**Background**

A rental firm lends palletizing robots to food and household-goods packers for their busy seasons. Its units are trucked from hall to hall, set up in a day, run in two shifts by people who don't own them, and stored between lets. It needs a palletizing robot arm with its own stand and a carton gripper. The maker is a robot builder with a machine shop and a jobbing iron foundry nearby. It has no high-pressure casting machines and no press line. It will build 1,500 a year, as a middle-priced machine.

**Goals**

- Carry 110 kg at the tool flange, gripper included, at 2.4 m reach.
- Stack filled cartons of 390 x 600 x 265 mm, up to 30 kg each, on 1200 x 800 mm floor pallets to 1.8 m. The pallet's centre is 1.5 m from the robot's turning axis, its long side across.
- Serve stations over 300° around the robot.
- Swing 180° with full load at full reach within 2.5 s.
- Repeat a position within 1 mm.
- Hold arm and carton when power or air fails.
- Keep its position memory through a year's unpowered storage.
- Let a fitter set the joints to zero on site without measuring instruments.

**Constraints**

- Tool flange to ISO 9409-1-125-6-M10, for customers' own grippers.
- The base must also fit existing stands: eight M24 bolts on an 800 mm circle, in pairs 15° apart about the diagonals.
- The stand's feet fit a 1.2 m square; robot, stand and gripper weigh at most 1.5 t.
- Supply: 400 V three-phase, 4 kW on average, and air at 6 bar. The drive cabinet is separate.
- Indoor halls with cardboard dust and splashes. Hoses and cables must survive the full motion.

# The design

**What the pallet asks of the arm**

The farthest carton centre lies 1.73 m from the turning axis (1,705 out, 300 across). Its base is about 0.15 m up on the first layer and at most 1.54 m on the last, plus 0.1 m to lift it over. The other load case is 110 kg at 2.4 m. Masses of arms and wrist below are estimates.

1. **Four driven axes, and rods that keep the wrist level.** Cartons never tilt, so a six-axis arm would carry two drives for nothing. A fifth motor could level the wrist, but would ride at the far end. Two rods and a triangle at the elbow do it passively. Their levers are 350 and 290 mm long and point 150° and 38° from the front, so over the full ranges neither rod comes nearer than 18° to its dead centre.

2. **Both arm drives at the shoulder.** One turns the lower arm (945 mm); the other turns a 420 mm crank, whose rod moves the upper arm (1,025 mm). A drive at the elbow would be simpler, but its 70 kg would add 0.65 kN m to axis 2.

3. **No balancer.** With the lower arm nearly level, axis 2 holds 230 kg x 9.81 x 0.945 m plus the arm itself, about 2.6 kN m. Axis 3 holds about 1.7 kN m. A 24 N m motor through 185:1 at 82% gives 3.6 kN m continuously, within the reducer's 3,724 N m. A spring or gas balancer would save some current, but add wear parts.

4. **A stand 1 m high.** On the floor, the shoulder would be 2.13 m from the wrist's place over the far top carton, and the arms stretch to 1.92 m. A stand 200 mm higher would need axis 2 at 90° for the far bottom carton; it ends at 85°.

**Turning without winding up the cables**

5. **A hollow turning axis.** The harness rises through the middle, so the motor stands beside it and drives a 128-tooth gear by a 32-tooth pinion, then a hollow 35.6:1 reducer. That gives 24 x 142.4 x 0.82 = 2.8 kN m, against the reducer's 3,136 N m, and 7 kN m at peak. The gears run at 17 m/s, so they are case-hardened and ground, and the wheel is a thin, windowed web.

6. **Slack at every joint.** Over 1.1 m of harness lies free in the base, so 165° twists it by less than 150° per metre. Lines to the wrist run inside both arms, in clamps with slit rubber inserts. The gripper's hose and cable share a 1.3 m loop, of which 300° of axis 4 takes about 1.1 m.

**Stiff arms and joints**

7. **Hollow ductile iron for frame, arms, crank and wrist.** Aluminium has 0.4 times the stiffness, so in the same outline the lower arm, with its 11 mm iron wall, would have to be nearly solid. Welded boxes would need many seams on 1,500 machines a year. The light levelling rods and triangle are aluminium.

8. **Taper roller pairs at elbow, wrist and crank rod.** A ground spacer sets each pair's preload, and the lock nut clamps it solid. With the arms stretched, the rod's lever is 420 x sin 25° = 177 mm, so 8 kN m at peak puts 45 kN in it: about 40 MPa in its shank, and 23 kN on each 40 mm bearing.

9. **An upright wrist drive.** Axis 4 is vertical, so weight puts no torque on its motor. Gripper and carton have about 110 x 0.35² = 13.5 kg m², and the motor's rotor acts like 3 more. The 8.2 N m motor through 57:1 gives 380 N m, within the reducer's 412, and reaches 400°/s in 0.3 s.

**Holding a carton that nobody may drop**

10. **Clamp first, then a fork.** Suction cups lose grip on dusty card and when air fails. A 50 mm cylinder pulls one jaw against the carton with 1,057 N. At full speed and reach, a 30 kg carton and the 10 kg jaw ask 40 x 15.4 m/s² = 616 N. Once the carton is lifted, a comb drops, slides 225 mm to 17 mm past its middle, and takes its weight with up to 724 N. Two rows of cartons leave 800 - 2 x 390 = 20 mm on a pallet, and ribs beside the carton would make the fixed jaw about 90 mm deep. So its ribs end 20 mm above the carton, and below them stands a plain 10 mm wall with a 6 mm pad. In a swing it bends under (1,057 + 616) N x 129 mm = 216 N m, which gives about 20 MPa over its width of 660 mm. The fork stands out 101 mm past the carton's ends, where the next carton in the row lies. So the controller brings each carton down 120 mm to the side and stops it 40 mm above the layer, since the lowered comb's screw heads reach 31 mm below the carton. There it withdraws the fork, and lets the clamp alone carry the carton into place.

11. **Valves that stay put, brakes that close.** Double-solenoid valves keep their position without power, and a check valve keeps the air in. Trapped air leaks away in the end, so a spring-applied lock grips the clamp's rod with 1,200 N when the supply falls below 3 bar. If a soft carton still slips, the comb under it sinks only 11 mm, to the end of its stroke. The brake of each arm drive holds 46 x 185 = 8.5 kN m at the arm. Guarded buttons release the brakes one by one.

**Storage and setting up**

12. **Pins for zero, a battery for memory.** An 8 mm gauge pin fits reamed holes at known angles of axes 1 to 3, and a two-pin gauge sets axis 4. The sleeping board draws 0.35 mA from 7.2 Ah: 2.3 years. The battery comes out with its lid, from outside.

**Making**

- Large castings: sand moulds with cores, 1.5° draft on bosses; bearing seats that must line up are finished in one set-up.
- Motor housings, shields and covers: gravity die-cast aluminium, since 4,500 main sets and 1,500 wrist sets a year pay for the dies.
- Pivot pins and their sleeves: turned from quenched and tempered steel, then ground. Gears: hobbed, hardened and ground.
- Stand: sawn tube and cut plate, welded; the four top pads are milled to one plane afterwards.
- Plates and jaws: laser-cut, bent where needed. The gripper's beams are an extrusion.
- Bought: reducers, bearings, frameless motor parts, brakes, resolvers, seals, cylinders, the clamp's rod lock, rails, valves and connectors.

**Assembly and service**

1. Weld the stand, mill its pads and anchor it; bolt on the base.
2. Build reducer, large gear and pan under the frame, set them on the base over the cable sleeve, and add the turning motor with its pinion.
3. Join crank and lower arm by their bearing, lower them in front of the frame's cheeks and draw them back between.
4. Fit shoulder reducers, covers and motors.
5. Pin the upper arm, triangle, parallel rod, wrist and levelling rods.
6. Connect the motors and close them. The resolver sits on the brake, so a cover comes off without disturbing it.
7. Fit the connector bay and gripper, fill with oil and set zero.

**Check against the brief**

- 110 kg at 2.4 m: met for reach, 2,403 mm, and for both arm drives, which hold the load continuously; the castings and the turning reducer's bearings are to be tested.
- 30 kg cartons: met by estimate for weight; the gripper adds up to about 75 kg, which leaves 35, and is to be weighed. Grip isn't shown yet: the clamp alone needs a friction of 30 x 9.81 / (2 x 1,057) = 0.14 at rest, so that of the pads on dusty card must be measured before release.
- 1.8 m stack: met by calculation for cartons true to size. The arm reaches the far carton, top and bottom (1.45 and 1.48 m from shoulder to wrist, of 1.92 m, with axis 2 at up to 78° of its 85°), and two rows with the fixed jaw between them take 2 x 390 + 10 + 6 = 796 mm on an 800 mm pallet. That leaves only 4 mm for errors of place and bulging sides, so full layers of bulging cartons are to be tested.
- 300° of stations: met, 330°.
- 180° in 2.5 s: about 1.8 s, with 7 kN m on an estimated 1,600 kg m²; to be tested.
- 1 mm repeatability: to be tested. Gear play of 0.36 mm at 192 mm radius, divided by 35.6, gives 0.13 mm at full reach. The reducer's own lost motion counts in full, 0.7 mm per arcminute, so its maker's figure must still be added.
- Holding on failure: met for the arm, and by calculation for firm cartons, as the rod lock's 1,200 N exceed the clamp's 1,057 N. A soft carton can give way between locked jaws and could fall on someone, so the lock is to be tested on soft cartons before release.
- A year's storage: met, 2.3 years by calculation.
- Zero without instruments: met for the 8 mm reamed holes, which all four axes have; the gauges themselves aren't in the model yet and must be drawn.
- Tool flange and base bolts: met, with six M10 on 125 mm round an 80 mm pilot, and eight holes for M24 on 800 mm, in pairs 15° apart.
- Feet: met, 1,030 mm square.
- Mass: met by estimate. The 1,240 kg budget allows 50 kg for the gripper, so expect about 1,265.
- 400 V and 6 bar: met; 4 kW average: to be tested.
- Dust and splashes: to be tested.
- Hoses and cables over the full motion: to be tested. The wrist motor's cables have only about 80 mm to spare in 700.
- Middle price: not costed.
- Set-up in a day and two-shift running: not shown. A set-up must be timed, and the lives of bearings and gears worked out for that duty.

One more limit: the arms must stay 25° to 155° apart, so axis 3 has its whole range only as axis 2 leans with it.

design.py (build123d, millimetres) builds the pieces and their assembly, and ends with product, the parts list, where each made piece names the folder of its shop programs. Its other words: bodies: what moves as one, the first standing still; joins: how the copies of a body hold; joints: a tree, each at 0 in the pose drawn; stops: copies that meet at the end of a range; loops: pins that close a linkage; couples: gears, screws, belts and cables; cables: drawn only; order: each copy with the way it comes from, and how far; show: about six seconds of the product at work; stands: false if it is held, hung or bolted down; mounted: what a wall, door or bench holds; yearly: how many are made in a year; spec: the ratings, loads, sizes and flows of such a product; drives: what moves each axis; tools: tool points with their payload; unit: two parts of one bought reducer or screw. Part 1 of 6:

FILE: design.py
"""Four-axis palletizing robot, 110 kg at 2.4 m, on its pedestal, with a carton gripper."""
import math
from bisect import bisect
from functools import cache
from itertools import accumulate
from typing import NamedTuple

from build123d import *


# ---------------------------------------------------------------- axes and pose
# Base and frame: X forward, Y left, Z up. Arm pieces: X along the link, Z along its pivots, to the robot's right.
SHOULDER_OUT, SHOULDER_UP = 260, 742.5
LOWER_ARM, UPPER_ARM, CRANK = 945, 1025, 420
WRIST_OUT, FLANGE_DOWN = 220, 251.5
REAR_LEVER, REAR_LEVER_ANGLE = 350, 150  # lower levelling loop
FRONT_LEVER, FRONT_LEVER_ANGLE = 290, 38  # upper levelling loop
AXIS_1, AXIS_2, AXIS_3, AXIS_4 = 54.5, 34.5, 15.5, 35.5
RANGES = {"axis 1": (-165, 165), "axis 2": (-40, 85), "axis 3": (-20, 120), "axis 4": (-300, 300)}
PAYLOAD = 110  # at the flange, the gripper included

# ---------------------------------------------------------------- shop allowances
DRAFT = 1.5  # degrees, on sand castings
LEAD_IN = 0.8  # chamfer at every seat and spigot
EDGE_BREAK = 0.3  # on cut edges that a hand meets, by a chamfer mill; they are drawn square
SLIP, CLOSE_SLIP = 0.04, 0.02  # play of a pilot, taken off the spigot; of the four that centre a resolver
PRESS, ROTOR_PRESS = 0.08, 0.05  # interference of the ground sleeve in its casting, and of a rotor on its shaft
BOND, BEARING_FLOAT, PIN_PLAY = 0.1, 1, 0.02  # play round a bonded stator; room behind a floating bearing; play of a ground pin, g6, in rings that are clamped on it
SEAT, ROTOR_SEAT = 0.025, 0.012  # interference of a bearing ring, dowel or key: m6 on journals and N7 in bores; k5 on the motors' ground shafts
COARSE = {3: 0.5, 4: 0.7, 5: 0.8, 6: 1, 8: 1.25, 10: 1.5, 12: 1.75, 16: 2, 20: 2.5, 24: 3}
CLEAR = {3: 3.4, 4: 4.5, 5: 5.5, 6: 6.6, 8: 9, 10: 11, 12: 13.5, 16: 17.5, 20: 22, 24: 26}

# ---------------------------------------------------------------- pedestal
PEDESTAL_HEIGHT = 1000
PEDESTAL_HALF, LEG, TUBE_WALL, TUBE_CORNER = 455, 120, 6, 10
TOP_RAIL, LOW_RAIL, LOW_RAIL_DOWN = (100, 120), (100, 100), 510
PAD_SIDE, PAD_THICK = 265, 25  # the four pads are milled to one plane after welding
FOOT_SIDE, FOOT_THICK, ANCHOR_PITCH = 240, 20, 180
AIR_SET_SCREWS, AIR_SET_DOWN = (312, 248), 75

# ---------------------------------------------------------------- base
BASE_FRONT, BASE_REAR, BASE_WALL = 360, 642, 13  # 1006 x 720 with the rear plate
BASE_FLOOR, BASE_DECK, BASE_FOOT = 10, 188, 35
BASE_LOBE, BASE_LOBE_HALF, BASE_LEAN = 350, 205, 20
BASE_BOLT_CIRCLE, BASE_BOLT_SPREAD, FOOT_SPOT, FOOT_WASHER = 800, 7.5, 3, (25, 39, 4)
NECK_D, NECK_TOP, BELLY_HOLE, BELLY_COVER, BELLY_CIRCLE = 370, 218, 300, 360, 332
BOX_HALF, BOX_TOP = 298, 203  # connector housing
BOX_SIDE = [(-170, 172), (-420, 242), (-518, BOX_HALF)]
BASE_RIBS, BASE_RIB = (-110, 0, 110), (44, 8)  # over each lobe: places; width and height
STOP_RADIUS, STOP_PIN_D, STOP_PIN_LENGTH, STOP_SPIGOT, STOP_LUG_HALF, STOP_LUG_TOP = 290, 46, 124, (42, 50), 46, 256
ZERO_BLOCKS, ZERO_BLOCK_X, ZERO_BLOCK_TOP, ZERO_TAB_TOP = [(102, 60, 114, 18), (20, 76, 44, 26)], -386, 264, 296  # y and width of each block and its tab
REAR_PLATE, BOARD_COVER, CONNECTOR_PLATE, CONNECTOR_SETBACK = 4, 6, 5, 60
BOARD_WINDOW, BOARD_WINDOW_AT = (168, 140), -168  # along the rear plate, seen from behind
PLUG_WINDOW, PLUG_WINDOW_AT = (320, 140), 94
MEASURING_BOARD, BRAKE_BOARD, BOARD_THICK, BOARD_INSET, STANDOFF = (140, 100), (110, 50), 1.6, 5, 22
RESOLVER_SOCKETS, SERIAL_SOCKET, BATTERY_SOCKET = [(24 * k - 24, 30) for k in range(4)], (56, 6), (51, 20)  # on the measuring board; the battery's faces the hatch
BRAKE_SOCKETS, BUTTON_SOCKETS = [(-36, -14), (24, -14)], [(24 * k - 36, 14) for k in range(4)]  # on the brake board
BATTERY_LID, LID_PLAY, LID_GASKET, LID_SQUEEZE = 3, 1.5, 1.5, 0.3
BATTERY, BATTERY_STUD_PITCH, BATTERY_OPENING, LID_SCREW_PITCH = (88, 54, 18), 99, (116, 72), (112, 108)
BRAKE_BOARD_AT, POWER_SOCKET_AT = (75, 42), (80, -10)  # on the connector plate, with 38 or more on both sides of the socket for its latches
PLATE_EARTH_AT, BASE_EARTH_AT = (0, -58), (-600, 150)
BUTTONS_AT = [(32 * k - 130, 42) for k in range(4)]  # each sunk in its collar, away from the plugs
SIGNAL_SOCKETS_AT, AIR_INLET_AT = [(-125, -35), (-75, -35)], (-25, -25)


# ---------------------------------------------------------------- drives
class Motor(NamedTuple):
    """A servo motor along z, its flange face on z = 0 and its shaft toward -z."""
    across: float
    corner: float
    flange: float
    flange_d: float
    bolt_circle: float
    bolt: int
    pilot: float
    stator: tuple  # outside, bore, stack
    rotor_seat: float
    front: tuple  # bearings: bore, outside, width
    rear: tuple
    seal_d: float
    end: tuple  # shaft end: diameter, length, tapped hole. The gear is screwed against the flat of the shoulder behind it
    key: tuple  # DIN 6885: width, height, length, depth in the shaft
    brake: tuple  # outside, length, screw circle, screw, bore
    brake_key: tuple
    tie_circle: float
    tie: int
    flute: float = 0  # depth of the groove along each corner

    @property
    def stations(self):
        """Ends of the stack, the winding room, the bearing wall, the brake and the housing."""
        return tuple(accumulate((STACK_FROM + self.stator[2], 11, self.rear[2] + 4, self.brake[1], 28)))


class Reducer(NamedTuple):
    """A cycloidal reducer along z, its output face on z = 0."""
    output: float
    length: float
    body: float
    body_z: tuple
    flange: float
    flange_z: tuple
    case_bolts: tuple  # count, circle, thread
    output_bolts: tuple
    hollow: tuple  # diameter, where it begins
    ratio: float
    face_rings: tuple = ()  # bores of the O-rings in the output face
    dowel: tuple = ()  # where a pin of 8 clocks the output


SHIELD, PILOT_LENGTH, SHAFT_SHOULDER, STACK_FROM, MOTOR_COVER, SPIGOT = 18, 8, 10, 33, 12, 4
RESOLVER, HOLDER, HOLDER_SUNK = (52, 30, 17, 18), (68, 22, 60), 2  # outside, air gap, bore, length; outside, height, screw circle
GLANDS, GLAND_PITCH, GLAND_BACK, DUCT_ANGLE, FLUTE_D = {"Signal": 20, "Power": 25}, 34, 20, -90, 28
MOTOR_PLUGS, PLUG_RADIUS, SOCKET_HEIGHT = {"Signal": (150, 22, 9, 8), "Power": (30, 26, 14, 11)}, 43, 8  # angle, length, width, height: each passes through the hole of its gland
EARTH_POCKET, EARTH_POCKET_ANGLE = (33, 14, 9), 37  # beside the duct, under the brake: length, width, depth
BRAKE_PILOT, BRAKE_DOWEL, BRAKE_DOWEL_ANGLE = 4, (5, 14), 150  # the housing centres the brake, which centres the resolver; the dowel, a diamond pin, takes the braking torque
BRAKE_DIAMOND = (0.4, PIN_PLAY)  # width of the diamond's tips, and the play of its head: with the play of the brake's hole it takes up 0.11 of radius each way
MAIN_MOTOR = Motor(178, 40, 190, 246, 215, 12, 130, (150, 98, 66), 45, (35, 72, 17), (30, 62, 16), 52, (28, 50, 10), (8, 7, 32, 4), (148, 54, 132, 6, 25), (8, 7, 20, 4), 170, 6, 2.5)
WRIST_MOTOR = Motor(138, 33, 140, 190, 165, 8, 95, (115, 72, 50), 32, (25, 52, 15), (20, 47, 14), 40, (19, 40, 6), (6, 6, 25, 3.5), (103, 43, 90, 5, 19), (6, 6, 20, 3.5), 130, 5)
WAIST_GEAR = Reducer(270, 118, 330, (13, 113), 390, (13, 83), (16, 360, 12), (12, 210, 16), (142, 0), 35.6, (165,))
ARM_GEAR = Reducer(220, 122, 270, (12, 111), 320, (72, 102), (16, 296, 12), (12, 168, 16), (48, 60), 185, (135, 200))
WRIST_GEAR = Reducer(110, 62, 154, (10, 58), 196, (10, 30), (8, 178, 8), (6, 60, 10), (39, 12), 57, dowel=(0, 46))
FLANGE_DOWEL, FLANGE_DIAMOND = (8, 16), (0.6, PIN_PLAY)  # the output centres the tool flange, and a diamond pin clocks it: it takes up 0.12 of radius each way
WAIST_FACE, ARM_FACE, WRIST_FACE = 212, 100, 228  # where the output faces lie
MODULE, WHEEL_TEETH, PINION_TEETH, GEAR_WIDTH, BACKLASH = 3, 128, 32, 24, 0.12  # 17 m/s at the pitch line: case-hardened, flanks ground to ISO 1328 grade 5
# Each gear is thinned by BACKLASH. The pilots, gauged to H7, the seats and the bore positions move the centres by 0.16 at most, which leaves the pair 0.12 to 0.36.
PINION_GRIP = 20  # a thick washer, which gives the pinion's screw length to stretch
WHEEL_BORE, WHEEL_CIRCLE, WHEEL_WINDOWS = 120, 152, (8, 268, 66)
WHEEL_HUB, WHEEL_RIM, WHEEL_WEB = 184, 352, 8  # the wheel turns 35.6 times as fast as the axis, so it is kept light: 0.19 kg m2
SLEEVE_D, SLEEVE_BORE, SLEEVE_Z, SLEEVE_TAPER = 100, 88, (186, 438), (3.5, 13)  # 15 degrees from 93 lead the seal's lip on, DIN 3760
WAIST_SUNK = 17  # of the case's screw heads
DRAIN_ANGLE, DRAIN_Z, DRAIN_THREAD, DRAIN_WELL = -45, 203, 14, (10, 63)  # drains the waist reducer from under its carrier; well: diameter, radius

# ---------------------------------------------------------------- harness
HARNESS_RADIUS, HARNESS = 30, {18: 8, 54: 12, 90: 8, 126: 15, 162: 8, 198: 15, 234: 8, 270: 15, 306: 10, 342: 8}  # in the sleeve: angle and diameter of each cable
GROMMET_D, GROMMET, GROMMET_SPACER, GROMMET_CIRCLE, GROMMET_RING, GROMMET_SLIT = 152, 10, (5.3, 10, 8), 130, 4, 0.5
ARM_LANE, FRONT_LANE, BASE_LANE = -20, -6, (-400, 85)  # z in the arms; x and height in the base
# Each clamp closes on a slit rubber insert that has a hole for each line, and squeezes it onto them.
BASE_BUNDLE, ARM_BUNDLE, HOSE_BUNDLE = 70, 36, 28  # bores of the closed clamps
BASE_PITCH_RADIUS, ARM_PITCH, HOSE_LANES = 25, 14, {54: -5.5, 18: 7.5}  # where the lines lie in the inserts
ARM_LANES = {306: (-1, 1), 342: (1, 1), 18: (1, -1), 54: (-1, -1)}  # motor 4's power and signal, user cable, air
CLAMP_WIDTH, CLAMP_BAND, CLAMP_LUG, INSERT_SLIT, INSERT_SQUEEZE, CABLE_SQUEEZE = 20, 2, 12, 1.5, 0.6, 0.5
HAND_HOLE, HAND_COVER, HAND_BOSS = 62, (68, 8), 84  # in the upper arm's far side, facing each clamp
STRAP_X, STRAP, STRAP_Z, STRAP_PAD, LOWER_CLAMP_X = (-108, 50), (56, 8), -92, (72, 64), 12  # the lower arm's harness bracket, from the window's lower centre: ends; width and thickness; its pad
BASE_LOOP = [(-250, -18, -18), (-85, -132, -40), (75, -200, 0), (175, -100, 90), (75, 0, 180)]  # x, y and heading: over 1.1 m lie free, so 165 degrees of axis 1 twist them by under 150 degrees a metre
CLAMP_STUDS = {"Base": 74, "Lower arm": ARM_LANE - STRAP_Z, "Upper arm": 46, "Gripper deck": 106}  # from the bundle's middle to the stud's tip

# ---------------------------------------------------------------- turning frame
MOTOR_1_ANGLE, MOTOR_1_FACE, MOTOR_1_PAD, HARNESS_BOSS = 125, 450, 214, 444
PAN_BOTTOM, PAN_FLOOR, SUMP_BOTTOM, SUMP_D = 295, 325, 262, 206
FRAME_BOTTOM, FRAME_DECK, DECK_D, GEAR_ROOM, GEAR_ROOF, PINION_ROOM = 350, 415, 460, 400, 392, 140
PAN_BOLT_CIRCLE, PAN_BOLT_ANGLES, PAN_DOWEL_ANGLES = 430, range(40, 321, 20), (90, 270)  # from the motor
PAN_DOWEL, PAN_DOWEL_SEAT = (12, 30), 17  # one round and one diamond pin; how deep they are pressed into the frame
PAN_DIAMOND = (1, SLIP)  # width of the diamond's tips, and the play of its head: it takes up 0.12 of pitch each way
LOBE_BOLT_CIRCLE, LOBE_BOLT_ANGLES, LOBE_LEDGE = 173, range(-110, 111, 44), 70  # round the pinion
PAN_LUGS, SIDE_PLUG_Z = [(-30, 240, 298), (50, 272, 314)], 320  # angle from the motor, radius, underside
LEDGE_X, LEDGE_OUT, LEDGE_TOP = (30, 328), 240, 402  # along the foot of each cheek
CHEEK_IN, CHEEK_OUT, CHEEK_R = 110, 200, 176
CHEEK_FRONT = [(338, 350), (410, 418), (440, 535), (460, 700)]
CHEEK_REAR = [(86, 590), (92, 450), (20, 410), (20, 350)]
CHEEK_POCKET = [(112, 420), (386, 420), (440, 664), (330, 568), (190, 568), (102, 660)]
CHEEK_SLOT = (283, 444, 142, 38)  # x, z, length, width
CHEEK_TAPS, CHEEK_TAPS_Z = [(385, 16), (361, 8)], 533  # x and thread
SLOT_STUDS, SLOT_STUD = (-42, -4, 42), (12, 8)  # along the slot's sill; diameter and height. Cast on
REAR_LUG = [(100, 640), (62, 650), (12, 705), (-4, 800), (100, 800)]
BUFFER_D, BUFFER_HEIGHT, SMALL_BUFFER = 100, 60, (50, 40)
FRAME_BUFFERS = [(460, 0, 551), (135, -55, 489)]  # the lower arm and the crank meet them about a degree past their ranges; weight and load, 18 kN, sink the arm one more
BUFFER_FOOT_X, CROSS_WEB = 356, [(380, 474), (420, 474), (434, 530), (380, 530)]  # the front buffer's strut rises from the deck, and a web ties it to both cheeks
BRACKET_Z, BRACKET_POCKET, BRACKET_LANDING = (152, 182), 8, [(-226, 200), (-294, 210), (-294, 170), (-252, 170)]  # the levelling rod's bracket clears the crank's dog, and is thicker where the lower arm's buffer lands
COVER_D, COVER_RIM, COVER_DOME, COVER_HEIGHT, COVER_TOP, PLUG_CIRCLE = 342, 20, 268, 88, 30, 218

# ---------------------------------------------------------------- arms: rows of x, y0, y1, half width, fullness
HUB_R, HUB_CLEAR, HUB_SOLID, HUB_OUT, FOOT_IN = 122, 130, 152, 106, 45
CRANK_BEARING, CRANK_NECK, CRANK_BORE = (80, 125, 22), 94, 44  # 6016
LOWER_ROWS = [(260, -146, 18, 105, 6), (480, -135, 30, 110, 6), (620, -125, 38, 118, 6),
              (740, -112, 48, 130, 6), (830, -95, 62, 138, 6), (905, -79, 71, 140, 6), (1018, -73, 73, 140, 6)]
FOOT_ROWS = [(-10, -112, 100, 98, 5), (70, -132, 96, 100, 5.3), (120, -140, 48, 102, 5.5), (180, -144, 21, 103, 5.8)]  # between the cheeks the lower arm's back flares into its hub
FOOT_COVE, FOOT_THROAT, FOOT_THROAT_ANGLE = 50, 110, -21  # the walls rise from the hub in a cove, and their edges end on a chord: its distance and heading
LOWER_WALL, LOWER_WINDOW, LOWER_BUFFER, BUFFER_BLEND = 11, ((468, -52), (628, -38), 60), (325, 41), 22
LOWER_LANDING = (135, 265, -119)  # the front wall is 25 thick where it meets the frame's buffer: from, to, inner face
LOWER_FORK = [(690, -160), (708, -90), (815, -68), (822, -20), (735, 40), (720, 110), (1060, 110), (1060, -160)]
UPPER_ROWS = [(-486, -66, 64, 80, 6), (-405, -60, 65, 80, 6), (-340, -32, 72, 78, 6), (-245, -16, 92, 74, 6), (-195, -16, 124, 73, 6), (-145, -24, 172, 72, 6), (-85, -30, 198, 72, 6),
              (10, -10, 192, 72, 6), (120, 28, 183, 70, 6), (220, 36, 174, 67, 6), (380, 36, 155, 63, 6), (540, 28, 130, 58, 5.5), (700, 9, 106, 54, 5),
              (865, -18, 80, 51, 5), (950, -36, 65, 52, 5), (1030, -46, 46, 56, 5)]  # its neck clears the wrist motor's glands while the stop pad gives
UPPER_WALL = 8
UPPER_SLOTS = [((45, 129), (170, 116), 38), ((598, 75), (668, 63), 32), ((848, 37), (912, 26), 32), ((-305, 48), (-258, 54), 20)]
SLOT_LINER, SLOT_LINER_Z = (2.5, 3), (43, 51)  # on the edge of the far front slot: thickness and lips; the wall that it grips
TAIL_FORK = [(-520, 100), (-362, 100), (-356, 20), (-290, -22), (-280, -100), (-520, -100)]
TAIL_BOSS = (-300, 128, 62)  # lifting boss: x, top, diameter
TAIL_VENT = ((-172, 0), (-146, 0), 16)  # in the tail's underside, where it also lets out condensate
UPPER_TAPS = [(266, 140), (257, 94), (330, 91), (336, 127), (-80, 115), (-26, 113)]  # M8, for the harness clamp and the user's equipment
FRONT_TAPS = [(795, 58), (770, 46), (738, 62)]
LOWER_TAPS, LOWER_TAP_SEAT = [(380, -80), (380, -40), (302, -84), (302, -44)], 105
CRANK_ROWS = [(-476, -60, 50, 80, 6), (-408, -66, 46, 80, 6), (-340, -96, 10, 79, 6), (-260, -120, -14, 78, 6), (-130, -136, -8, 77, 6), (-20, -112, 10, 76, 6)]
CRANK_WALL, CRANK_WINDOW = 12, ((-188, -84), (-158, -88), 30)  # far side
CRANK_LANDINGS = [(-330, -222, -140, 10, 44, 90), (-235, -100, -140, -106, 0, 90)]  # the wall is thick under the dog, and where it meets the frame's buffer
CRANK_FORK = [(-520, 90), (-300, 90), (-318, -8), (-354, -24), (-356, -130), (-520, -130)]
ROD_ROWS = [(20, -38, 38, 43, 4), (70, -24, 24, 41, 4), (150, -16, 16, 28, 4), (300, -14, 14, 22, 4)]  # to its middle
LINK_END, UPPER_LINK_SHANK, LOWER_LINK_SHANK = (30, 17), (24, 14), (19, 14)  # half height, half width
LOWER_LINK_BOW = 24  # away from the gearbox cover, which it clears while the forward buffer of axis 2 gives
# While the buffers of axis 3 give, the upper link's waist clears the elbow's ear, and its shank, set outward, passes over the wrist's ear and pin screws.
UPPER_LINK_MIDDLE = ((275, -14, 24, -14, 14), (420, -24, 24, -14, 14), (690, -24, 24, -4, 19), (790, -24, 24, -4, 19))  # x, y0, y1, z0, z1
TRIANGLE_Z, TRIANGLE_HUB, TRIANGLE_HUB_Z, TRIANGLE_BAR = (150, 185), 124, (147, 222), 58
LINK_BOSS_D, HORN_Z = 80, (72, 100)

# ---------------------------------------------------------------- end stops and calibration
ARM_DOG, ARM_DOG_BUFFER = (44, 60, 185), (344, 24, 157, 131)  # depth, width, top; x, y, z and heading. Meets the frame's bracket a degree past the rear end of axis 2
TAIL_BUFFER = (684, 52, 0, 75)  # x, y, z and heading, on the lower arm's back. The upper arm's tail meets it when the arms open past 155 degrees
# The crank's dog meets the stop pad a degree past the end of axis 3. The 800 J of full speed and load squeeze it by a third, at about 100 kN; its screws lie beside the dog's lane.
CRANK_DOG, CRANK_DOG_AT, CRANK_DOG_TOP = [(-208, -20), (-295, -20), (-284, -84), (-242, -84)], (-252, -42), 148
STOP_POST, STOP_POST_Z = [(-150, 0), (-289, 0), (-295, 10), (-288, 28), (-70, 105)], (110, 186)  # on the far cheek, from the pad's seat; the casting stands on its level top to be faced
STOP_PAD, STOP_BACK, STOP_PAD_X, STOP_PAD_PITCH = (90, 40, 66), (70, 6), -250, 44  # length, width and height over all; width and thickness of its steel back
# A gauge pin through the gear pan's rear lug enters the base at the zero of axis 1, and one through the frame enters the lower arm and the crank at these angles of axes 2 and 3.
# A two-pin gauge joins barrel and tool flange at the zero of axis 4.
GAUGE_PIN, GAUGE_POSE, GAUGE_2_AT, GAUGE_3_AT = 8, (30, 30), (170, 132), (-240, 68)
GAUGE_1_OUT, GAUGE_1_BOSS = 255, 34


# ---------------------------------------------------------------- pivots
class Pivot(NamedTuple):
    """Two taper roller bearings in an eye, on a pin through both ears of a fork."""
    name: str
    bearing: tuple  # bore, outside, width, cone, cup
    shoulder: float  # bore behind the cups
    spacer: tuple  # outside at the cones, and at the collar that keeps it near the axis until the pin is in
    track: float  # of the seals
    seat: float  # in the ears
    ear: float  # from the eye's face to the floor of the ear's recess
    flange: tuple  # outside, thickness, screw circle
    nut: tuple  # thread, outside, height
    recess: float  # round the nut


ELBOW_BEARING, PIVOT_BEARING = (60, 110, 23.75, 22, 19), (40, 68, 19, 19, 14.5)  # 30212 and 32008 X
ELBOW_PIVOT = Pivot("Elbow", ELBOW_BEARING, 101, (68, 92), 70, 72, 32, (102, 8, 87), (50, 70, 11), 86)
END_PIVOT = Pivot("Pivot", PIVOT_BEARING, 61, (46, 52), 50, 52, 24, (78, 5, 66), (35, 52, 8), 60)  # at the wrist and at both ends of the parallel rod
ELBOW_BOSS_D, ELBOW_BOSS, ELBOW_EARS = 156, 95, (100, 140)  # diameter and half widths
ROD_EYE_D, ROD_EYE, WRIST_BOSS_D, WRIST_BOSS = 104, 47, 112, 85  # diameters and half widths
PIVOT_GAP, PIVOT_EAR, SEAL_ROOM, CAGE_ROOM, EYE_CORE, NUT_PITCH = 3, 30, 10, 6, 12, 1.5  # the eye's core is so much smaller than its cups
PIVOT_END = PIVOT_GAP + PIVOT_EAR  # from the eye's face
TRIANGLE_BEARING, LINK_BEARING = (50, 90, 30.2), (30, 62, 23.8)  # 3210 and 3206
LINK_EYE_D, LINK_EYE, LINK_GAP, LINK_SPACER, LINK_PILOT = 84, 21, 3, 8, 10

# ---------------------------------------------------------------- wrist
BARREL_D, BARREL_TOP, BARREL_ROOF, BARREL_LEDGE = 206, 124, 24, (72, 16)  # ledge under the motor: hole, depth
EAR_ANGLE = -37
EAR_ROWS = [(-57, -57, 57, 88, 118), (12, -57, 57, 88, 118), (70, -55, 55, 87, 117), (170, -52, 50, 76, 107), (262, -36, 36, 62, 97)]  # along the ear: x, y0, y1, z0, z1
HORN_ROWS = [(-170, 150, 270), (-90, 92, 280), (-20, 118, 282), (80, 162, 280), (166, 184, 273), (222, 185, 272)]  # height, rear edge, front edge
TOOL_FLANGE_D, TOOL_CIRCLE, TOOL_PILOT, TOOL_PILOT_DEPTH = 160, 125, 80, 8  # ISO 9409-1-125-6-M10


# ---------------------------------------------------------------- gripper, from the middle of the flange face
class Ram(NamedTuple):
    """An air cylinder."""
    bore: float
    rod: float
    stroke: float
    length: float
    collars: tuple = ()  # ISO 15552: diameter B, and their heights on the front and rear caps


GRIP_HUB, ADAPTER, BEAM, DECK, SHELF = 25, 20, 60, 12, 5  # thicknesses, downward
BEAMS_X, GRIP_HALF, ADAPTER_HALF, ADAPTER_SCREWS_Y = (-204, 129), 400, 110, 80
DECK_X, SHELF_X, SHELF_Y, SHELF_WIDTH, SHELF_SCREWS_Y = (-400, 365), (-234, 215), 330, 140, 285
DECK_WINDOWS = [(-84, 145, 138, 130), (58, 145, 74, 130), (319, 130, 44, 44), (-38, -145, 230, 130), (-38, 335, 230, 70), (-38, -335, 230, 70), (-315, 0, 110, 420)]
BEAM_WALL, BEAM_SLEEVE, WASHER = 4, (9, 16), (8.4, 16, 1.6)  # each beam screw clamps a steel sleeve, which passes through the top wall and stands on the bottom one
RAIL_X, RAIL_Y, RAIL_LENGTH, RAIL_PITCH, CARRIAGE, CARRIAGE_HEIGHT, CARRIAGE_HOLES = -70, 250, 530, 60, (65, 44, 92), 30, (50, 32)  # carriage: body, width, length over its wipers
CARTON, CARTON_X, CARTON_BOTTOM = (390, 600, 265), 10, -571
JAW, JAW_BEND, JAW_HALF, JAW_PAD, PAD_SQUEEZE = 6, 9, 330, (6, 600, 200), 1
CLAMP_FLANGE, CLAMP_BOTTOM, CLAMP_CARRIAGE_X, FIXED_FLANGE, FIXED_BOTTOM = 302, -525, 70, 140, -565
FIXED_WALL, FIXED_BEND, RIB_END = 10, 15, 20  # wall and pad fit into the 20 that two rows of cartons leave on a pallet; the ribs end so far above the carton
RIBS_Y, RIB_DEPTH, RIB_KNEE, FIXED_ROWS, RIB_SCREW = (60, 300), (80, 14), 70, (35, 120), 16  # the inner ribs and the screws, on both sides of each rib
JAW_BLOCK, GUSSET, GUSSETS_Y = 23, (90, 122, 36), (RAIL_Y - 31, RAIL_Y + 31)  # gusset: length and height of its knee, height of its tail; the clamp's jaw hangs on blocks, so that the fork's beam passes over it
STIFFENER, CROSS_RIBS_DOWN = 26, (190, 300)  # depth of the ribs on the clamp jaw's back: one behind each gusset, and two across, halved into them
FORK_X, FORK_BEAM, POST, POST_KNEE, POST_Y, COMB, COMB_TOP, TINES = -282, (70, 20), (70, 20, 352), (82, 30, 90), 345, 10, -532, 9
CYLINDER_BORE, CYLINDER, CYLINDER_HOLES = 50, 65, 46.5  # ISO 21287 and ISO 15552
CLAMP_RAM, FORK_RAM, LIFT_RAM = Ram(CYLINDER_BORE, 16, 50, 95), Ram(CYLINDER_BORE, 20, 225, 331, (40, 27, 4)), Ram(32, 16, 50, 205)  # the tines end 17 past the carton's middle
OVERTRAVEL = 20  # stroke that the clamp has left when its pad lies on the carton
ROD_LOCK = (10, 60, 44)  # on the clamp's bracket: thickness of its flange, length over all, diameter. It passes under the clamp jaw's flange
BRACKET, BRACKET_DROP, BRACKET_FOOT, BRACKET_WIDTH = 8, 85, 70, 90
CYLINDER_FOOT, FOOT_DROP, FOOT_SCREW_PITCH = (70, 75, 12), 40, 24
FORK_ROD_OUT = 37  # WH of ISO 15552, with the rod drawn in
CLAMP_CYLINDER_X, FORK_CYLINDER_X, FORK_CYLINDER_Y = -5, FORK_X + FORK_BEAM[0] / 2 + FORK_RAM.stroke + FORK_ROD_OUT, 130  # front faces
LIFT_BODY, LIFT_TOP = (46, 40, LIFT_RAM.length), -305
HOSE_CLAMP_AT, HOSE_CLAMP_ANGLE = (228, -268), -40  # on the deck
BOX_AT, VALVES_AT, SWITCH_AT = -28, 122, -148


# ================================================================ sculpted bodies
def section(x, y0, y1, z0, z1, n, mid, slope, side):
    """The outline across X at x: y0 to y1 wide at height mid, z0 to z1 high. n: 2 an ellipse, 3 full, 6 nearly square; (above, below) if they differ. Both halves lean in from mid by slope, the draft."""
    y, half, edges = (y0 + y1) / 2, (y1 - y0) / 2, []
    for high, power in zip((z1 - mid, z0 - mid), n if isinstance(n, tuple) else (n, n)):
        if abs(high) < 1e-6:
            edges.append(Edge.make_line((x, y1, mid), (x, y0, mid)))
            continue
        lean = min(slope * abs(high), 0.6 * half)
        turns = [k * math.pi / 400 for k in range(401)]
        rise = [abs(math.sin(t)) ** (2 / power) if 0 < k < 400 else 0 for k, t in enumerate(turns)]
        fine = [Vector(x, y + (half - lean * r) * math.copysign(abs(math.cos(t)) ** (2 / power), math.cos(t)), mid + high * r) for t, r in zip(turns, rise)]
        run = [0, *accumulate((b - a).length for a, b in zip(fine, fine[1:]))]
        spots = [(bisect(run, s := run[-1] * k / 12) - 1, s) for k in range(1, 12)]
        points = [fine[0], *(fine[i] + (fine[i + 1] - fine[i]) * ((s - run[i]) / (run[i + 1] - run[i])) for i, s in spots), fine[-1]]
        ways = [Vector(0, -lean, way * high).normalized() * (run[-1] / 12) for way in (1, -1)]
        edges.append(Edge.make_spline(points, ways, parameters=list(range(13)), scale=False))
    return Wire([edges[side < 0], Edge.make_line((x, y0, mid), (x, y1, mid))] if side else edges)


def rounded(s, depth, how):
    """Rows that close the end s over depth: a "dome", a barrel about "y" or "z" (which narrows at its tip, for draft), or "flat" with an edge of that radius."""
    x, y0, y1, z0, z1, n, mid = s
    y, out = (y0 + y1) / 2, []
    for f in (0.12, 0.2, 0.3, 0.4, 0.5, 0.6, 0.7, 0.8, 0.87, 0.93, 0.97, 0.99, 1):
        fy, fz = {"dome": (f, f), "y": (1, f), "z": (f, 1 - (1 - f) ** 4 * 1.3), "flat": (1, 1)}[how]
        edge = abs(depth) * (1 - f) * (how == "flat")
        out.append((x + depth * (1 - math.sqrt(1 - f * f)), y + (y0 - y) * fy + edge, y + (y1 - y) * fy - edge, mid + (z0 - mid) * fz + edge, mid + (z1 - mid) * fz - edge, n, mid))
    return out


def even(rows):
    """Rows at even steps, on curves that pass through the given ones and never overshoot them: a loft through uneven sections bulges."""
    flat = [(*r[:5], *(r[5] if isinstance(r[5], tuple) else (r[5], r[5])), r[6]) for r in rows]
    steps = [math.hypot(b[0] - a[0], max(abs(v - u) for u, v in zip(a[1:5], b[1:5]))) for a, b in zip(flat, flat[1:])]
    rates = [[(v - u) / h for u, v in zip(a, b)] for a, b, h in zip(flat, flat[1:], steps)]
    slopes = [rates[0], *([2 * p * q / (p + q) if p * q > 0 else 0 for p, q in zip(a, b)] for a, b in zip(rates, rates[1:])), rates[-1]]
    out, count = [], min(max(round(sum(steps) / 15), 20), 40)
    for i in range(count):
        s, k = i * sum(steps) / (count - 1), 0
        while k < len(steps) - 1 and s > steps[k]:
            s, k = s - steps[k], k + 1
        t, h = s / steps[k], steps[k]
        r = [(1 + 2 * t) * (1 - t) ** 2 * a + t * (1 - t) ** 2 * h * p + t * t * (3 - 2 * t) * b + t * t * (t - 1) * h * q for a, b, p, q in zip(flat[k], flat[k + 1], slopes[k], slopes[k + 1])]
        out.append((*r[:5], (r[5], r[6]), r[7]))
    return out


def laid(rows, wall, start, end, past):
    rows = [(*r[:5], r[5] if len(r) > 5 else 2.5, r[6] if len(r) > 6 else (r[3] + r[4]) / 2) for r in rows]
    if wall:
        slope = lambda k, i: (rows[min(k + 1, len(rows) - 1)][i] - rows[max(k - 1, 0)][i]) / (rows[min(k + 1, len(rows) - 1)][0] - rows[max(k - 1, 0)][0])
        rows = [(r[0], *(r[i] + wall * math.hypot(1, slope(k, i)) * (1 if i % 2 else -1) for i in range(1, 5)), *r[5:]) for k, r in enumerate(rows)]
    for way, how in ((1, start), (-1, end)):
        first, rest = (rows[0], rows[1:]) if way > 0 else (rows[-1], rows[-2::-1])
        first = (first[0] + way * (wall if how else -past * bool(wall)), *first[1:])
        rows = ((rounded(first, way * max(how[0] - wall, 1), how[1]) if how else [first]) + rest)[::way]
    return even(rows)


def body(rows, wall=0.0, start=None, end=None, side=0, past=1.0, draft=1.5, at=Plane.XY):
    """A smooth solid along X through rows (x, y0, y1, z0, z1, n, mid); n and mid may be left off; mid = z0 (a flat bottom) is for solid bodies with square or dome ends only.
    start, end: (depth, "dome", "y", "z" or "flat") closes that end inside the first or last x, round or with an edge radius, and the next row lies further in than depth; None cuts it square and leaves it open.
    With wall: the room inside, which runs past an open end. side: 1 or -1 gives only what lies above or below mid; a room then reaches 1 past it, so that a half shell is the one less the other. at: where X, Y and Z lie."""
    rows = [(*r[:6], r[6] - side * bool(wall)) for r in laid(rows, wall, start, end, past)]
    near = [(rows[max(k - 1, 0)], rows[min(k + 1, len(rows) - 1)]) for k in range(len(rows))]
    steep = [min(math.hypot(1, max(abs(b[1] - a[1]), abs(b[2] - a[2])) / (b[0] - a[0])), 4) for a, b in near]
    return Solid.make_loft([at * section(*r, math.tan(math.radians(draft)) * s, side) for r, s in zip(rows, steep)])


def limb(rows, **how):
    """A cast link, parted on z = 0, through rows of x, y0, y1, half width and fullness."""
    return body([(x, y0, y1, -half, half, n, 0) for x, y0, y1, half, n in rows], draft=2, **how)


# ================================================================ sketches and machined features
LOW = (Align.CENTER, Align.CENTER, Align.MIN)
FLIP = Rot(180, 0, 0)
SLOPE = math.tan(math.radians(DRAFT))
SIDES = (-1, 1)


def polar(radius, angle):
    return radius * math.cos(math.radians(angle)), radius * math.sin(math.radians(angle))


def circle_of(count, diameter, start=0):
    return [polar(diameter / 2, start + 360 * k / count) for k in range(count)]


def grid(width, height, x=0, y=0):
    return [(x + a * width / 2, y + b * height / 2) for a in SIDES for b in SIDES]


def facing(side, z, x=0, y=0):
    """A place at height z that looks along +z or -z."""
    return Pos(x, y, z) * (FLIP if side < 0 else Rot())


def on(place, points):
    return [place * Pos(*p) for p in points]


def outline(points, radius=0, z=0):
    face = Face(Wire.make_polygon([(x, y, z) for x, y in points]))
    face = face if face.normal_at().Z > 0 else Face(Wire.make_polygon([(x, y, z) for x, y in points[::-1]]))
    return face.fillet_2d(radius, face.vertices()) if radius else face


def oblong(width, height, radius=0, x=0, y=0, z=0):
    return outline([(x + a * width / 2, y + b * height / 2) for a, b in ((-1, -1), (1, -1), (1, 1), (-1, 1))], radius, z)


def slot(a, b, width, z=0):
    a, b = Vector(*a, z), Vector(*b, z)
    along = (b - a).normalized() * width / 2
    across = Vector(along.Y, -along.X)
    return Face(Wire([Edge.make_line(a + across, b + across), Edge.make_three_point_arc(b + across, b + along, b - across),
                      Edge.make_line(b - across, a - across), Edge.make_three_point_arc(a - across, a - along, a + across)]))


def half_section(points):
    """Radius and height of each corner, to be revolved about z."""
    return Face(Wire.make_polygon([(r, 0, z) for r, z in points]))


def disc(d, z0, z1, x=0, y=0):
    return Solid.make_cylinder(d / 2, z1 - z0, Plane((x, y, z0)))


def block(x0, x1, y0, y1, z0, z1):
    return Solid.make_box(x1 - x0, y1 - y0, z1 - z0, Plane((x0, y0, z0)))


def boss(d, z0, z1, x=0, y=0, parting=0, edge=3):
    """A cast boss with draft away from the parting, and eased rims."""
    low, high = (d / 2 - SLOPE * abs(z - parting) for z in (z0, z1))
    side = [(low - edge, z0), (low, z0 + edge)] * (z0 < parting) + [(d / 2, parting)] + [(high, z1 - edge), (high - edge, z1)] * (z1 > parting)
    return Solid.revolve(half_section([(0, z0), *side, (0, z1)]), 360, Axis.Z).translate((x, y, 0))


def stepped(start, steps, sign=1, tapers=()):
    """Corners of a shaft (sign 1) or a bore (sign -1) through steps of (diameter, end); outer corners are chamfered, or tapered."""
    points, sizes, tapers = [], [-sign * math.inf, *(d for d, _ in steps), -sign * math.inf], {z: size for z, *size in tapers}
    for k, (d, end) in enumerate(steps):
        chamfers = [max(min(LEAD_IN, sign * (d - other) / 4), 0) for other in (sizes[k], sizes[k + 2])]
        (r0, z0), (r1, z1) = (tapers[z] if c and z in tapers else (c, c) for z, c in zip((start, end), chamfers))
        points += [(d / 2 - sign * r0, start)] * (r0 > 0) + [(d / 2, start + z0), (d / 2, end - z1)] + [(d / 2 - sign * r1, end)] * (r1 > 0)
        start = end
    return points


class Turned(NamedTuple):
    """A round piece from z = start: outer and inner steps of (diameter, end), outer grooves of (diameter, from, to), and outer tapers of (z of the corner, rise, length)."""
    start: float
    outer: list
    inner: list = ()
    grooves: list = ()
    tapers: list = ()

    def corners(self, sign):
        return stepped(self.start, self.outer, 1, self.tapers) if sign > 0 else stepped(self.start, self.inner, -1)

    def sketch(self):
        bore = self.corners(-1) if self.inner else [(0, self.start), (0, self.outer[-1][1])]
        face = half_section(self.corners(1) + bore[::-1])
        for d, z0, z1 in self.grooves:
            face -= half_section([(d / 2, z0), (d, z0), (d, z1), (d / 2, z1)])
        return face


class Pad(NamedTuple):
    """A machined face of a casting, within diameter d round its place; spigot: (diameter, height) left standing on it."""
    name: str
    place: Location
    d: float
    hole: float = 0
    spigot: tuple = ()


class Seat(NamedTuple):
    """A stepped bore under its place: (diameter, depth, fit); a fit has a lead-in. core: the cast hole; groove: (diameter, from, to)."""
    name: str
    place: Location
    steps: list
    core: float = 0
    groove: tuple = ()

    @property
    def places(self):
        return [self.place]

    def sketch(self):
        points, top = [(0, 0)], 0
        for d, depth, fit in self.steps:
            points += [(d / 2 + LEAD_IN, -top), (d / 2, -top - LEAD_IN)] if fit else [(d / 2, -top)]
            if self.groove and top < self.groove[1] < depth:
                wide, z0, z1 = self.groove
                points += [(d / 2, -z0), (wide / 2, -z0), (wide / 2, -z1), (d / 2, -z1)]
            points.append((d / 2, -depth))
            top = depth
        return half_section([*points, (0, -top)])


class Holes(NamedTuple):
    """Holes under their places. kind: drill, tap or ream; head: (diameter, depth) of a counterbore; sink: diameter of a countersink; flat: drawn without the drill's point; point: its angle."""
    name: str
    places: list
    d: float
    depth: float
    kind: str = "drill"
    through: bool = False
    head: tuple = ()
    fine: float = 0
    sink: float = 0
    flat: bool = False
    point: float = 140

    @property
    def pitch(self):
        return self.fine or COARSE[self.d]

    @property
    def drill(self):
        return round(self.d - self.pitch, 2) if self.kind == "tap" else round(self.d - 0.3, 1) if self.kind == "ream" else self.d

    @property
    def drilled(self):
        return self.depth if self.through or self.flat else self.depth + (3 * self.pitch if self.kind == "tap" else 2 * (self.kind == "ream"))

    def sketch(self):
        mouth = [(self.head[0] / 2, 0), (self.head[0] / 2, -self.head[1]), (self.d / 2, -self.head[1])] if self.head else [(self.d / 2, 0)]
        mouth = [(self.sink / 2, 0), (self.d / 2, (self.d - self.sink) / 2)] if self.sink else mouth
        pilot = [(self.drill / 2, -self.depth), (self.drill / 2, -self.drilled)] * (self.drilled > self.depth)
        point = 0 if self.through or self.flat else self.drill / 2 * math.tan(math.radians(90 - self.point / 2))
        return half_section([(0, 0), *mouth, (self.d / 2, -self.depth), *pilot, (0, -self.drilled - point)])

    def threads(self):
        return [{"male": False, "d": self.d, "pitch": self.pitch, "from": point_of(p), "to": point_of(p, 0, 0, -self.depth)} for p in self.places]


def machine(*features):
    """Cuts seats and holes out of the piece that is being built."""
    for feature in features:
        if not isinstance(feature, Pad):
            with Locations(*feature.places):
                add(Solid.revolve(feature.sketch().rotate(Axis.Z, 100), 360, Axis.Z), mode=Mode.SUBTRACT)


def point_of(place, x=0, y=0, z=0):
    return [round(v, 4) for v in (place * Pos(x, y, z)).position]


def way_of(place, x=0, y=0, z=1):
    return [round(v, 7) for v in ((place * Pos(x, y, z)).position - place.position).normalized()]


def turned(shape, *features):
    with BuildPart() as piece:
        revolve(shape.sketch(), Axis.Z)
        machine(*features)
    return piece.part


# ================================================================ base
BASE_BOLTS = [polar(BASE_BOLT_CIRCLE / 2, 45 + 90 * k + side * BASE_BOLT_SPREAD) for k in range(4) for side in SIDES]
BASE_DOWELS = circle_of(2, BASE_BOLT_CIRCLE, 45)
GAUGE_1_AT = polar(GAUGE_1_OUT, PAN_LUGS[1][0])  # from the motor, with axis 1 at zero
BOX_HEIGHT = BOX_TOP - BASE_FLOOR
REAR_FACE = Plane((-BASE_REAR, 0, BASE_FLOOR + BOX_HEIGHT / 2), x_dir=(0, -1, 0), z_dir=(-1, 0, 0)).location
REAR_OPENING = (2 * BOX_HALF - 50, BOX_HEIGHT - 2 * BASE_WALL)
REAR_SCREWS = grid(2 * BOX_HALF - 30, 112)
DRAIN_PORT = Rot(0, 0, DRAIN_ANGLE) * Pos(NECK_D / 2, 0, DRAIN_Z) * Rot(0, 90, 0)
BASE_CUTS = [
    *[Pad("sole", facing(-1, 0, *p), 210) for p in circle_of(4, BASE_BOLT_CIRCLE - 20, 45)],
    Seat("belly cover seat", facing(-1, BASE_FLOOR), [(BELLY_COVER + 2, 2, False)], BELLY_HOLE),
    Holes("belly cover screws", on(facing(-1, BASE_FLOOR + 2), circle_of(6, BELLY_CIRCLE)), 6, BASE_WALL - 2, "tap", True),
    Holes("reducer screws", on(facing(-1, BASE_DECK - BASE_WALL), circle_of(*WAIST_GEAR.output_bolts[:2])), CLEAR[16], NECK_TOP - BASE_DECK + BASE_WALL, through=True, head=(28, 2)),
    Holes("harness clamp", [facing(-1, BASE_FLOOR, BASE_LANE[0])], 8, BASE_WALL, "tap", True),
    Holes("earth screw", [facing(-1, BASE_FLOOR, *BASE_EARTH_AT)], 5, BASE_WALL, "tap", True),
    Holes("locating pins", on(facing(-1, 0), [(x, -y) for x, y in BASE_DOWELS]), 20, BASE_FOOT, "ream", True),
    Pad("neck", facing(1, NECK_TOP), NECK_D, SLEEVE_D - 8),
    Seat("reducer pilot and sleeve seat", facing(1, NECK_TOP), [(WAIST_GEAR.output, NECK_TOP - WAIST_FACE, True), (SLEEVE_D, NECK_TOP - BASE_DECK + BASE_WALL + 1, True)], SLEEVE_D - 8),
    Holes("foot bolts", on(facing(1, BASE_FOOT), BASE_BOLTS), CLEAR[24], BASE_FOOT, through=True, head=(40, FOOT_SPOT)),
    Holes("gauge hole of axis 1", [Rot(0, 0, MOTOR_1_ANGLE) * facing(1, STOP_LUG_TOP, *GAUGE_1_AT)], GAUGE_PIN, 16, "ream"),
    Holes("oil well", [facing(1, WAIST_FACE, *polar(DRAIN_WELL[1], DRAIN_ANGLE))], DRAIN_WELL[0], WAIST_FACE - DRAIN_Z),
    Holes("drain valve", [DRAIN_PORT], DRAIN_THREAD, 16, "tap", fine=1.5),
    Holes("oil way", [DRAIN_PORT], DRAIN_THREAD - 2, NECK_D / 2 - DRAIN_WELL[1], point=118),
    Holes("rear plate screws", on(REAR_FACE, REAR_SCREWS), 6, 14, "tap"),
]


def base_plan(inset, z):
    """The four-lobed body; the foot bolts stand in its corners."""
    tip, half = BASE_LOBE - inset, BASE_LOBE_HALF - inset * 0.6
    corner = [(tip, half - 12), (half, half), (half - 12, tip)]
    return outline([tuple(Vector(p).rotate(Axis.Z, 90 * k))[:2] for k in range(4) for p in corner], 42, z)


def box_plan(inset, z, rear=BASE_REAR):
    (front, narrow), *flare = BOX_SIDE
    side = [(x, y - inset) for x, y in ((front - inset, narrow), *flare, (-rear, BOX_HALF))]
    return outline([*side, *((x, -y) for x, y in side[::-1])], 0, z)


def foot_plan(inset, z, inner=150):
    tip = BASE_FRONT - inset
    return outline([(inner + inset, inner + inset), (tip, inner + inset), (tip, tip - 66), (tip - 66, tip), (inner + inset, tip)], 24, z)


@cache
def base_skin():
    with BuildPart() as housing:
        loft([box_plan(0, BASE_FLOOR, BASE_REAR + 20), box_plan(4, BOX_TOP, BASE_REAR + 20).translate((-5, 0, 0))])
        fillet(housing.edges().group_by(Axis.Z)[-1], 9)
        split(bisect_by=Plane.YZ.offset(-BASE_REAR))
    with BuildPart() as rib:
        loft([oblong(length, width, 10, BASE_LOBE_HALF + inset + length / 2, 0, z)
              for length, width, inset, z in ((127, BASE_RIB[0] + 8, 0, BASE_DECK - 46), (124, BASE_RIB[0] + 4, 2, BASE_DECK - 22), (92, BASE_RIB[0], 4, BASE_DECK + BASE_RIB[1]))], ruled=True)
    with BuildPart() as skin:
        loft([base_plan(0, BASE_FLOOR), base_plan(BASE_LEAN, BASE_DECK)])
        fillet(skin.edges().group_by(Axis.Z)[-1], 38)
        add(boss(NECK_D, BASE_DECK - 5, NECK_TOP, parting=BASE_DECK - 5, edge=6))
        fillet(skin.edges(Select.NEW), 8)
        add(housing.part)
        add([rib.part.translate((0, y, 0)).rotate(Axis.Z, angle) for y in BASE_RIBS for angle in (-90, 0, 90)])
        for k in range(4):
            loft([foot_plan(inset, z).rotate(Axis.Z, 90 * k) for inset, z in ((0, BASE_FLOOR), (2, BASE_FOOT))])
            loft([foot_plan(inset, z, 200).rotate(Axis.Z, 90 * k) for inset, z in ((5, 0), (3, BASE_FLOOR))])
        # the lug that the stop pin meets
        loft([oblong(84 - 2 * inset, 2 * STOP_LUG_HALF - inset / 2, 10, -STOP_RADIUS, 0, z) for inset, z in ((0, BOX_TOP - 5), (10, STOP_LUG_TOP))])
        fillet(skin.edges(Select.NEW), 6)
        add(Rot(0, 0, MOTOR_1_ANGLE) * boss(GAUGE_1_BOSS, BOX_TOP - 5, STOP_LUG_TOP, *GAUGE_1_AT, parting=BOX_TOP - 5))
        for y, width, tab_y, tab in ZERO_BLOCKS:
            loft([oblong(48 - inset, width - inset, 6, ZERO_BLOCK_X, y, z) for inset, z in ((0, BOX_TOP - 5), (4, ZERO_BLOCK_TOP))])
            fillet(skin.edges(Select.NEW), 5)
            loft([oblong(22 - inset, tab - inset, 4, ZERO_BLOCK_X - 8, tab_y - 2, z) for inset, z in ((0, ZERO_BLOCK_TOP), (2, ZERO_TAB_TOP))])
    return skin.part


@cache
def base_room():
    floor = BASE_FLOOR + BASE_WALL
    with BuildPart() as room:
        loft([base_plan(BASE_WALL + 6, floor), base_plan(BASE_WALL + BASE_LEAN + 2, BASE_DECK - BASE_WALL)])
        fillet(room.edges().group_by(Axis.Z)[-1], 25)
        extrude(box_plan(BASE_WALL + 3, floor, BASE_REAR - 22), BOX_HEIGHT - 2 * BASE_WALL)
        extrude(REAR_FACE * oblong(*REAR_OPENING, 6), -60)
        add(disc(BELLY_HOLE, BASE_FLOOR, floor))
    return room.part


def make_base():
    with BuildPart() as base:
        add(base_skin())
        add(base_room(), mode=Mode.SUBTRACT)
        machine(*BASE_CUTS)
    return base.part


PLUG_PLATE_SIZE, PLUG_PLATE_SCREWS = (PLUG_WINDOW[0] + 16, PLUG_WINDOW[1] + 22), grid(PLUG_WINDOW[0] - 4, PLUG_WINDOW[1] - 2)
COLLAR_HOLES = Holes("plate screws", on(facing(-1, 0), PLUG_PLATE_SCREWS) + on(facing(1, CONNECTOR_SETBACK), PLUG_PLATE_SCREWS), 6, 14, "tap")


def collar_skin(stock=0):
    """Closes the recess between the rear plate's window and the connector plate."""
    levels = [(2 * SLOPE * (CONNECTOR_SETBACK - z), z) for z in (-stock, CONNECTOR_SETBACK + stock)]
    with BuildPart() as skin:
        loft([oblong(PLUG_PLATE_SIZE[0] - lean, PLUG_PLATE_SIZE[1] - lean, 8 - lean / 2, z=z) for lean, z in levels])
        loft([oblong(PLUG_WINDOW[0] - 6 + lean, PLUG_WINDOW[1] + lean, 26 + lean / 2, z=z) for lean, z in levels], mode=Mode.SUBTRACT)
    return skin.part

def make_connector_collar():
    with BuildPart() as collar:
        add(collar_skin())
        machine(COLLAR_HOLES)
    return collar.part


# ================================================================ gear pan and frame
MOTOR_1_OUT = MODULE * (WHEEL_TEETH + PINION_TEETH) / 2
MOTOR_1_SEAT = Rot(0, 0, MOTOR_1_ANGLE) * Pos(MOTOR_1_OUT, 0, MOTOR_1_FACE)
PAN_BOLTS = [polar(PAN_BOLT_CIRCLE / 2, a) for a in PAN_BOLT_ANGLES]
LOBE_BOLTS = [(MOTOR_1_OUT + x, y) for x, y in (polar(LOBE_BOLT_CIRCLE / 2, a) for a in LOBE_BOLT_ANGLES)]
PAN_DOWELS = [polar(PAN_BOLT_CIRCLE / 2, a) for a in PAN_DOWEL_ANGLES]
PAN_LEDGE = 20  # under the screw heads
SUMP_PLUG, SIDE_PLUG = facing(-1, SUMP_BOTTOM, MOTOR_1_OUT + 15), Rot(0, 0, PAN_LUGS[0][0]) * Pos(PAN_LUGS[0][1], 0, SIDE_PLUG_Z) * Rot(0, 90, 0)
PAN_CUTS = [
    Pad("joint face", facing(1, FRAME_BOTTOM), 2 * PAN_LUGS[1][1] + 4, GEAR_ROOM),
    Pad("joint face at the motor", facing(1, FRAME_BOTTOM, MOTOR_1_OUT), SUMP_D, PINION_ROOM),
    Holes("dowels", on(facing(1, FRAME_BOTTOM), PAN_DOWELS), PAN_DOWEL[0], 15, "ream"),
    Holes("gauge hole of axis 1", [facing(1, FRAME_BOTTOM, *GAUGE_1_AT)], GAUGE_PIN, FRAME_BOTTOM - PAN_LUGS[1][2], "ream", True),
    Seat("room for the reducer's flange", facing(-1, SUMP_BOTTOM), [(WAIST_GEAR.flange + 6, PAN_BOTTOM - SUMP_BOTTOM, False)], WAIST_GEAR.body - 8),
    Seat("reducer pilot", facing(-1, PAN_BOTTOM), [(WAIST_GEAR.body, PAN_FLOOR - PAN_BOTTOM + 1, True)], WAIST_GEAR.body - 8),
    Holes("reducer screws", on(facing(-1, PAN_BOTTOM), circle_of(*WAIST_GEAR.case_bolts[:2])), 12, 20, "tap"),
    Holes("frame screws", on(facing(-1, PAN_BOTTOM - 3), PAN_BOLTS), CLEAR[12], FRAME_BOTTOM - PAN_BOTTOM + 3, through=True, head=(20, FRAME_BOTTOM - PAN_BOTTOM + 3 - PAN_LEDGE)),
    Holes("frame screws round the pinion", on(facing(-1, SUMP_BOTTOM), LOBE_BOLTS), CLEAR[12], FRAME_BOTTOM - SUMP_BOTTOM, through=True, head=(20, FRAME_BOTTOM - SUMP_BOTTOM - LOBE_LEDGE)),
    Holes("sump plug", [SUMP_PLUG], 20, 18, "tap", True, (28, 2), 1.5),
    Holes("drain plug", [SIDE_PLUG], 24, 44, "tap", fine=1.5),
]


@cache
def gear_pan_skin():
    """X points to the motor."""
    with BuildPart() as skin:
        revolve(half_section([(0, PAN_BOTTOM - 3), (WAIST_GEAR.flange / 2 + 9, PAN_BOTTOM - 3), (DECK_D / 2 - 1, FRAME_BOTTOM - PAN_LEDGE - 4), (DECK_D / 2, FRAME_BOTTOM), (0, FRAME_BOTTOM)]), Axis.Z)
        add(boss(SUMP_D, SUMP_BOTTOM, FRAME_BOTTOM, MOTOR_1_OUT, parting=FRAME_BOTTOM, edge=14))
        for angle, radius, under in PAN_LUGS:
            loft([oblong(80 - inset, 46 - inset, 8, radius - 40, 0, z).rotate(Axis.Z, angle) for inset, z in ((3, under), (0, FRAME_BOTTOM))])
    return skin.part


@cache
def gear_pan_room():
    with BuildPart() as room:
        add(disc(GEAR_ROOM, PAN_FLOOR, FRAME_BOTTOM + 20))
        add(disc(PINION_ROOM, PAN_FLOOR, FRAME_BOTTOM + 20, MOTOR_1_OUT))
        add(disc(80, SUMP_BOTTOM + 18, PAN_FLOOR, MOTOR_1_OUT + 15))  # oil sump
        add(disc(WAIST_GEAR.flange - 2, SUMP_BOTTOM - 20, PAN_BOTTOM - 3))
    return room.part


def make_gear_pan():
    with BuildPart() as pan:
        add(gear_pan_skin())
        add(gear_pan_room(), mode=Mode.SUBTRACT)
        machine(*PAN_CUTS)
    return pan.part


SHOULDER_SEAT = Pos(SHOULDER_OUT, 0, SHOULDER_UP) * Rot(90, 0, 0)
REAR_PIVOT, FRONT_PIVOT = polar(REAR_LEVER, REAR_LEVER_ANGLE), polar(FRONT_LEVER, FRONT_LEVER_ANGLE)
GEAR_SEAT = ARM_FACE + ARM_GEAR.flange_z[0]
UNDER_FRAME = Rot(0, 0, MOTOR_1_ANGLE) * facing(-1, FRAME_BOTTOM)
LIFTING_BOSS = facing(1, SHOULDER_UP + CHEEK_R + 32, SHOULDER_OUT - 14, (CHEEK_IN + CHEEK_OUT) / 2)
FILL_PLUG = facing(1, FRAME_DECK, -130, -90)
GROMMET_SCREWS = circle_of(4, GROMMET_CIRCLE, 45)
STOP_POST_AT = SHOULDER_SEAT * Rot(0, 0, -RANGES["axis 3"][1] - 1) * Pos(0, CRANK_DOG[0][1] + STOP_PAD[2] + 1)
STOP_PAD_SEAT = STOP_POST_AT * Pos(STOP_PAD_X, 0, STOP_POST_Z[0] + STOP_PAD[1] / 2) * Rot(90, 0, 0)
STOP_PAD_SCREWS = [(side * STOP_PAD_PITCH / 2, STOP_BACK[0] - STOP_PAD[1] / 2 - 11) for side in SIDES]
ZERO_TAB = MOTOR_1_SEAT * Plane.YZ.offset(-18).location * Pos(12 - MOTOR_1_PAD / 2, -48)
ZERO_TAB_SCREW = ZERO_TAB * Pos(-20, 20)  # keeps the thread clean


def link_pin_seat(place, thickness):
    """Pilot and thread for the pin of a levelling rod."""
    return [Pad("link boss", place, LINK_BOSS_D + 10), Seat("link pin pilot", place, [(LINK_BEARING[0], LINK_PILOT + 1, True)]),
            Holes("link pin screw", [place * Pos(0, 0, -LINK_PILOT - 1)], 12, thickness - LINK_PILOT - 1, "tap", True)]


def motor_seat(place, motor, wall):
    return [Seat("motor pilot", place, [(motor.pilot, PILOT_LENGTH + 2, True), (motor.pilot - 6, wall + 1, False)], motor.pilot - 12),
            Holes("motor screws", on(place, circle_of(4, motor.bolt_circle, 45)), motor.bolt, 20, "tap")]
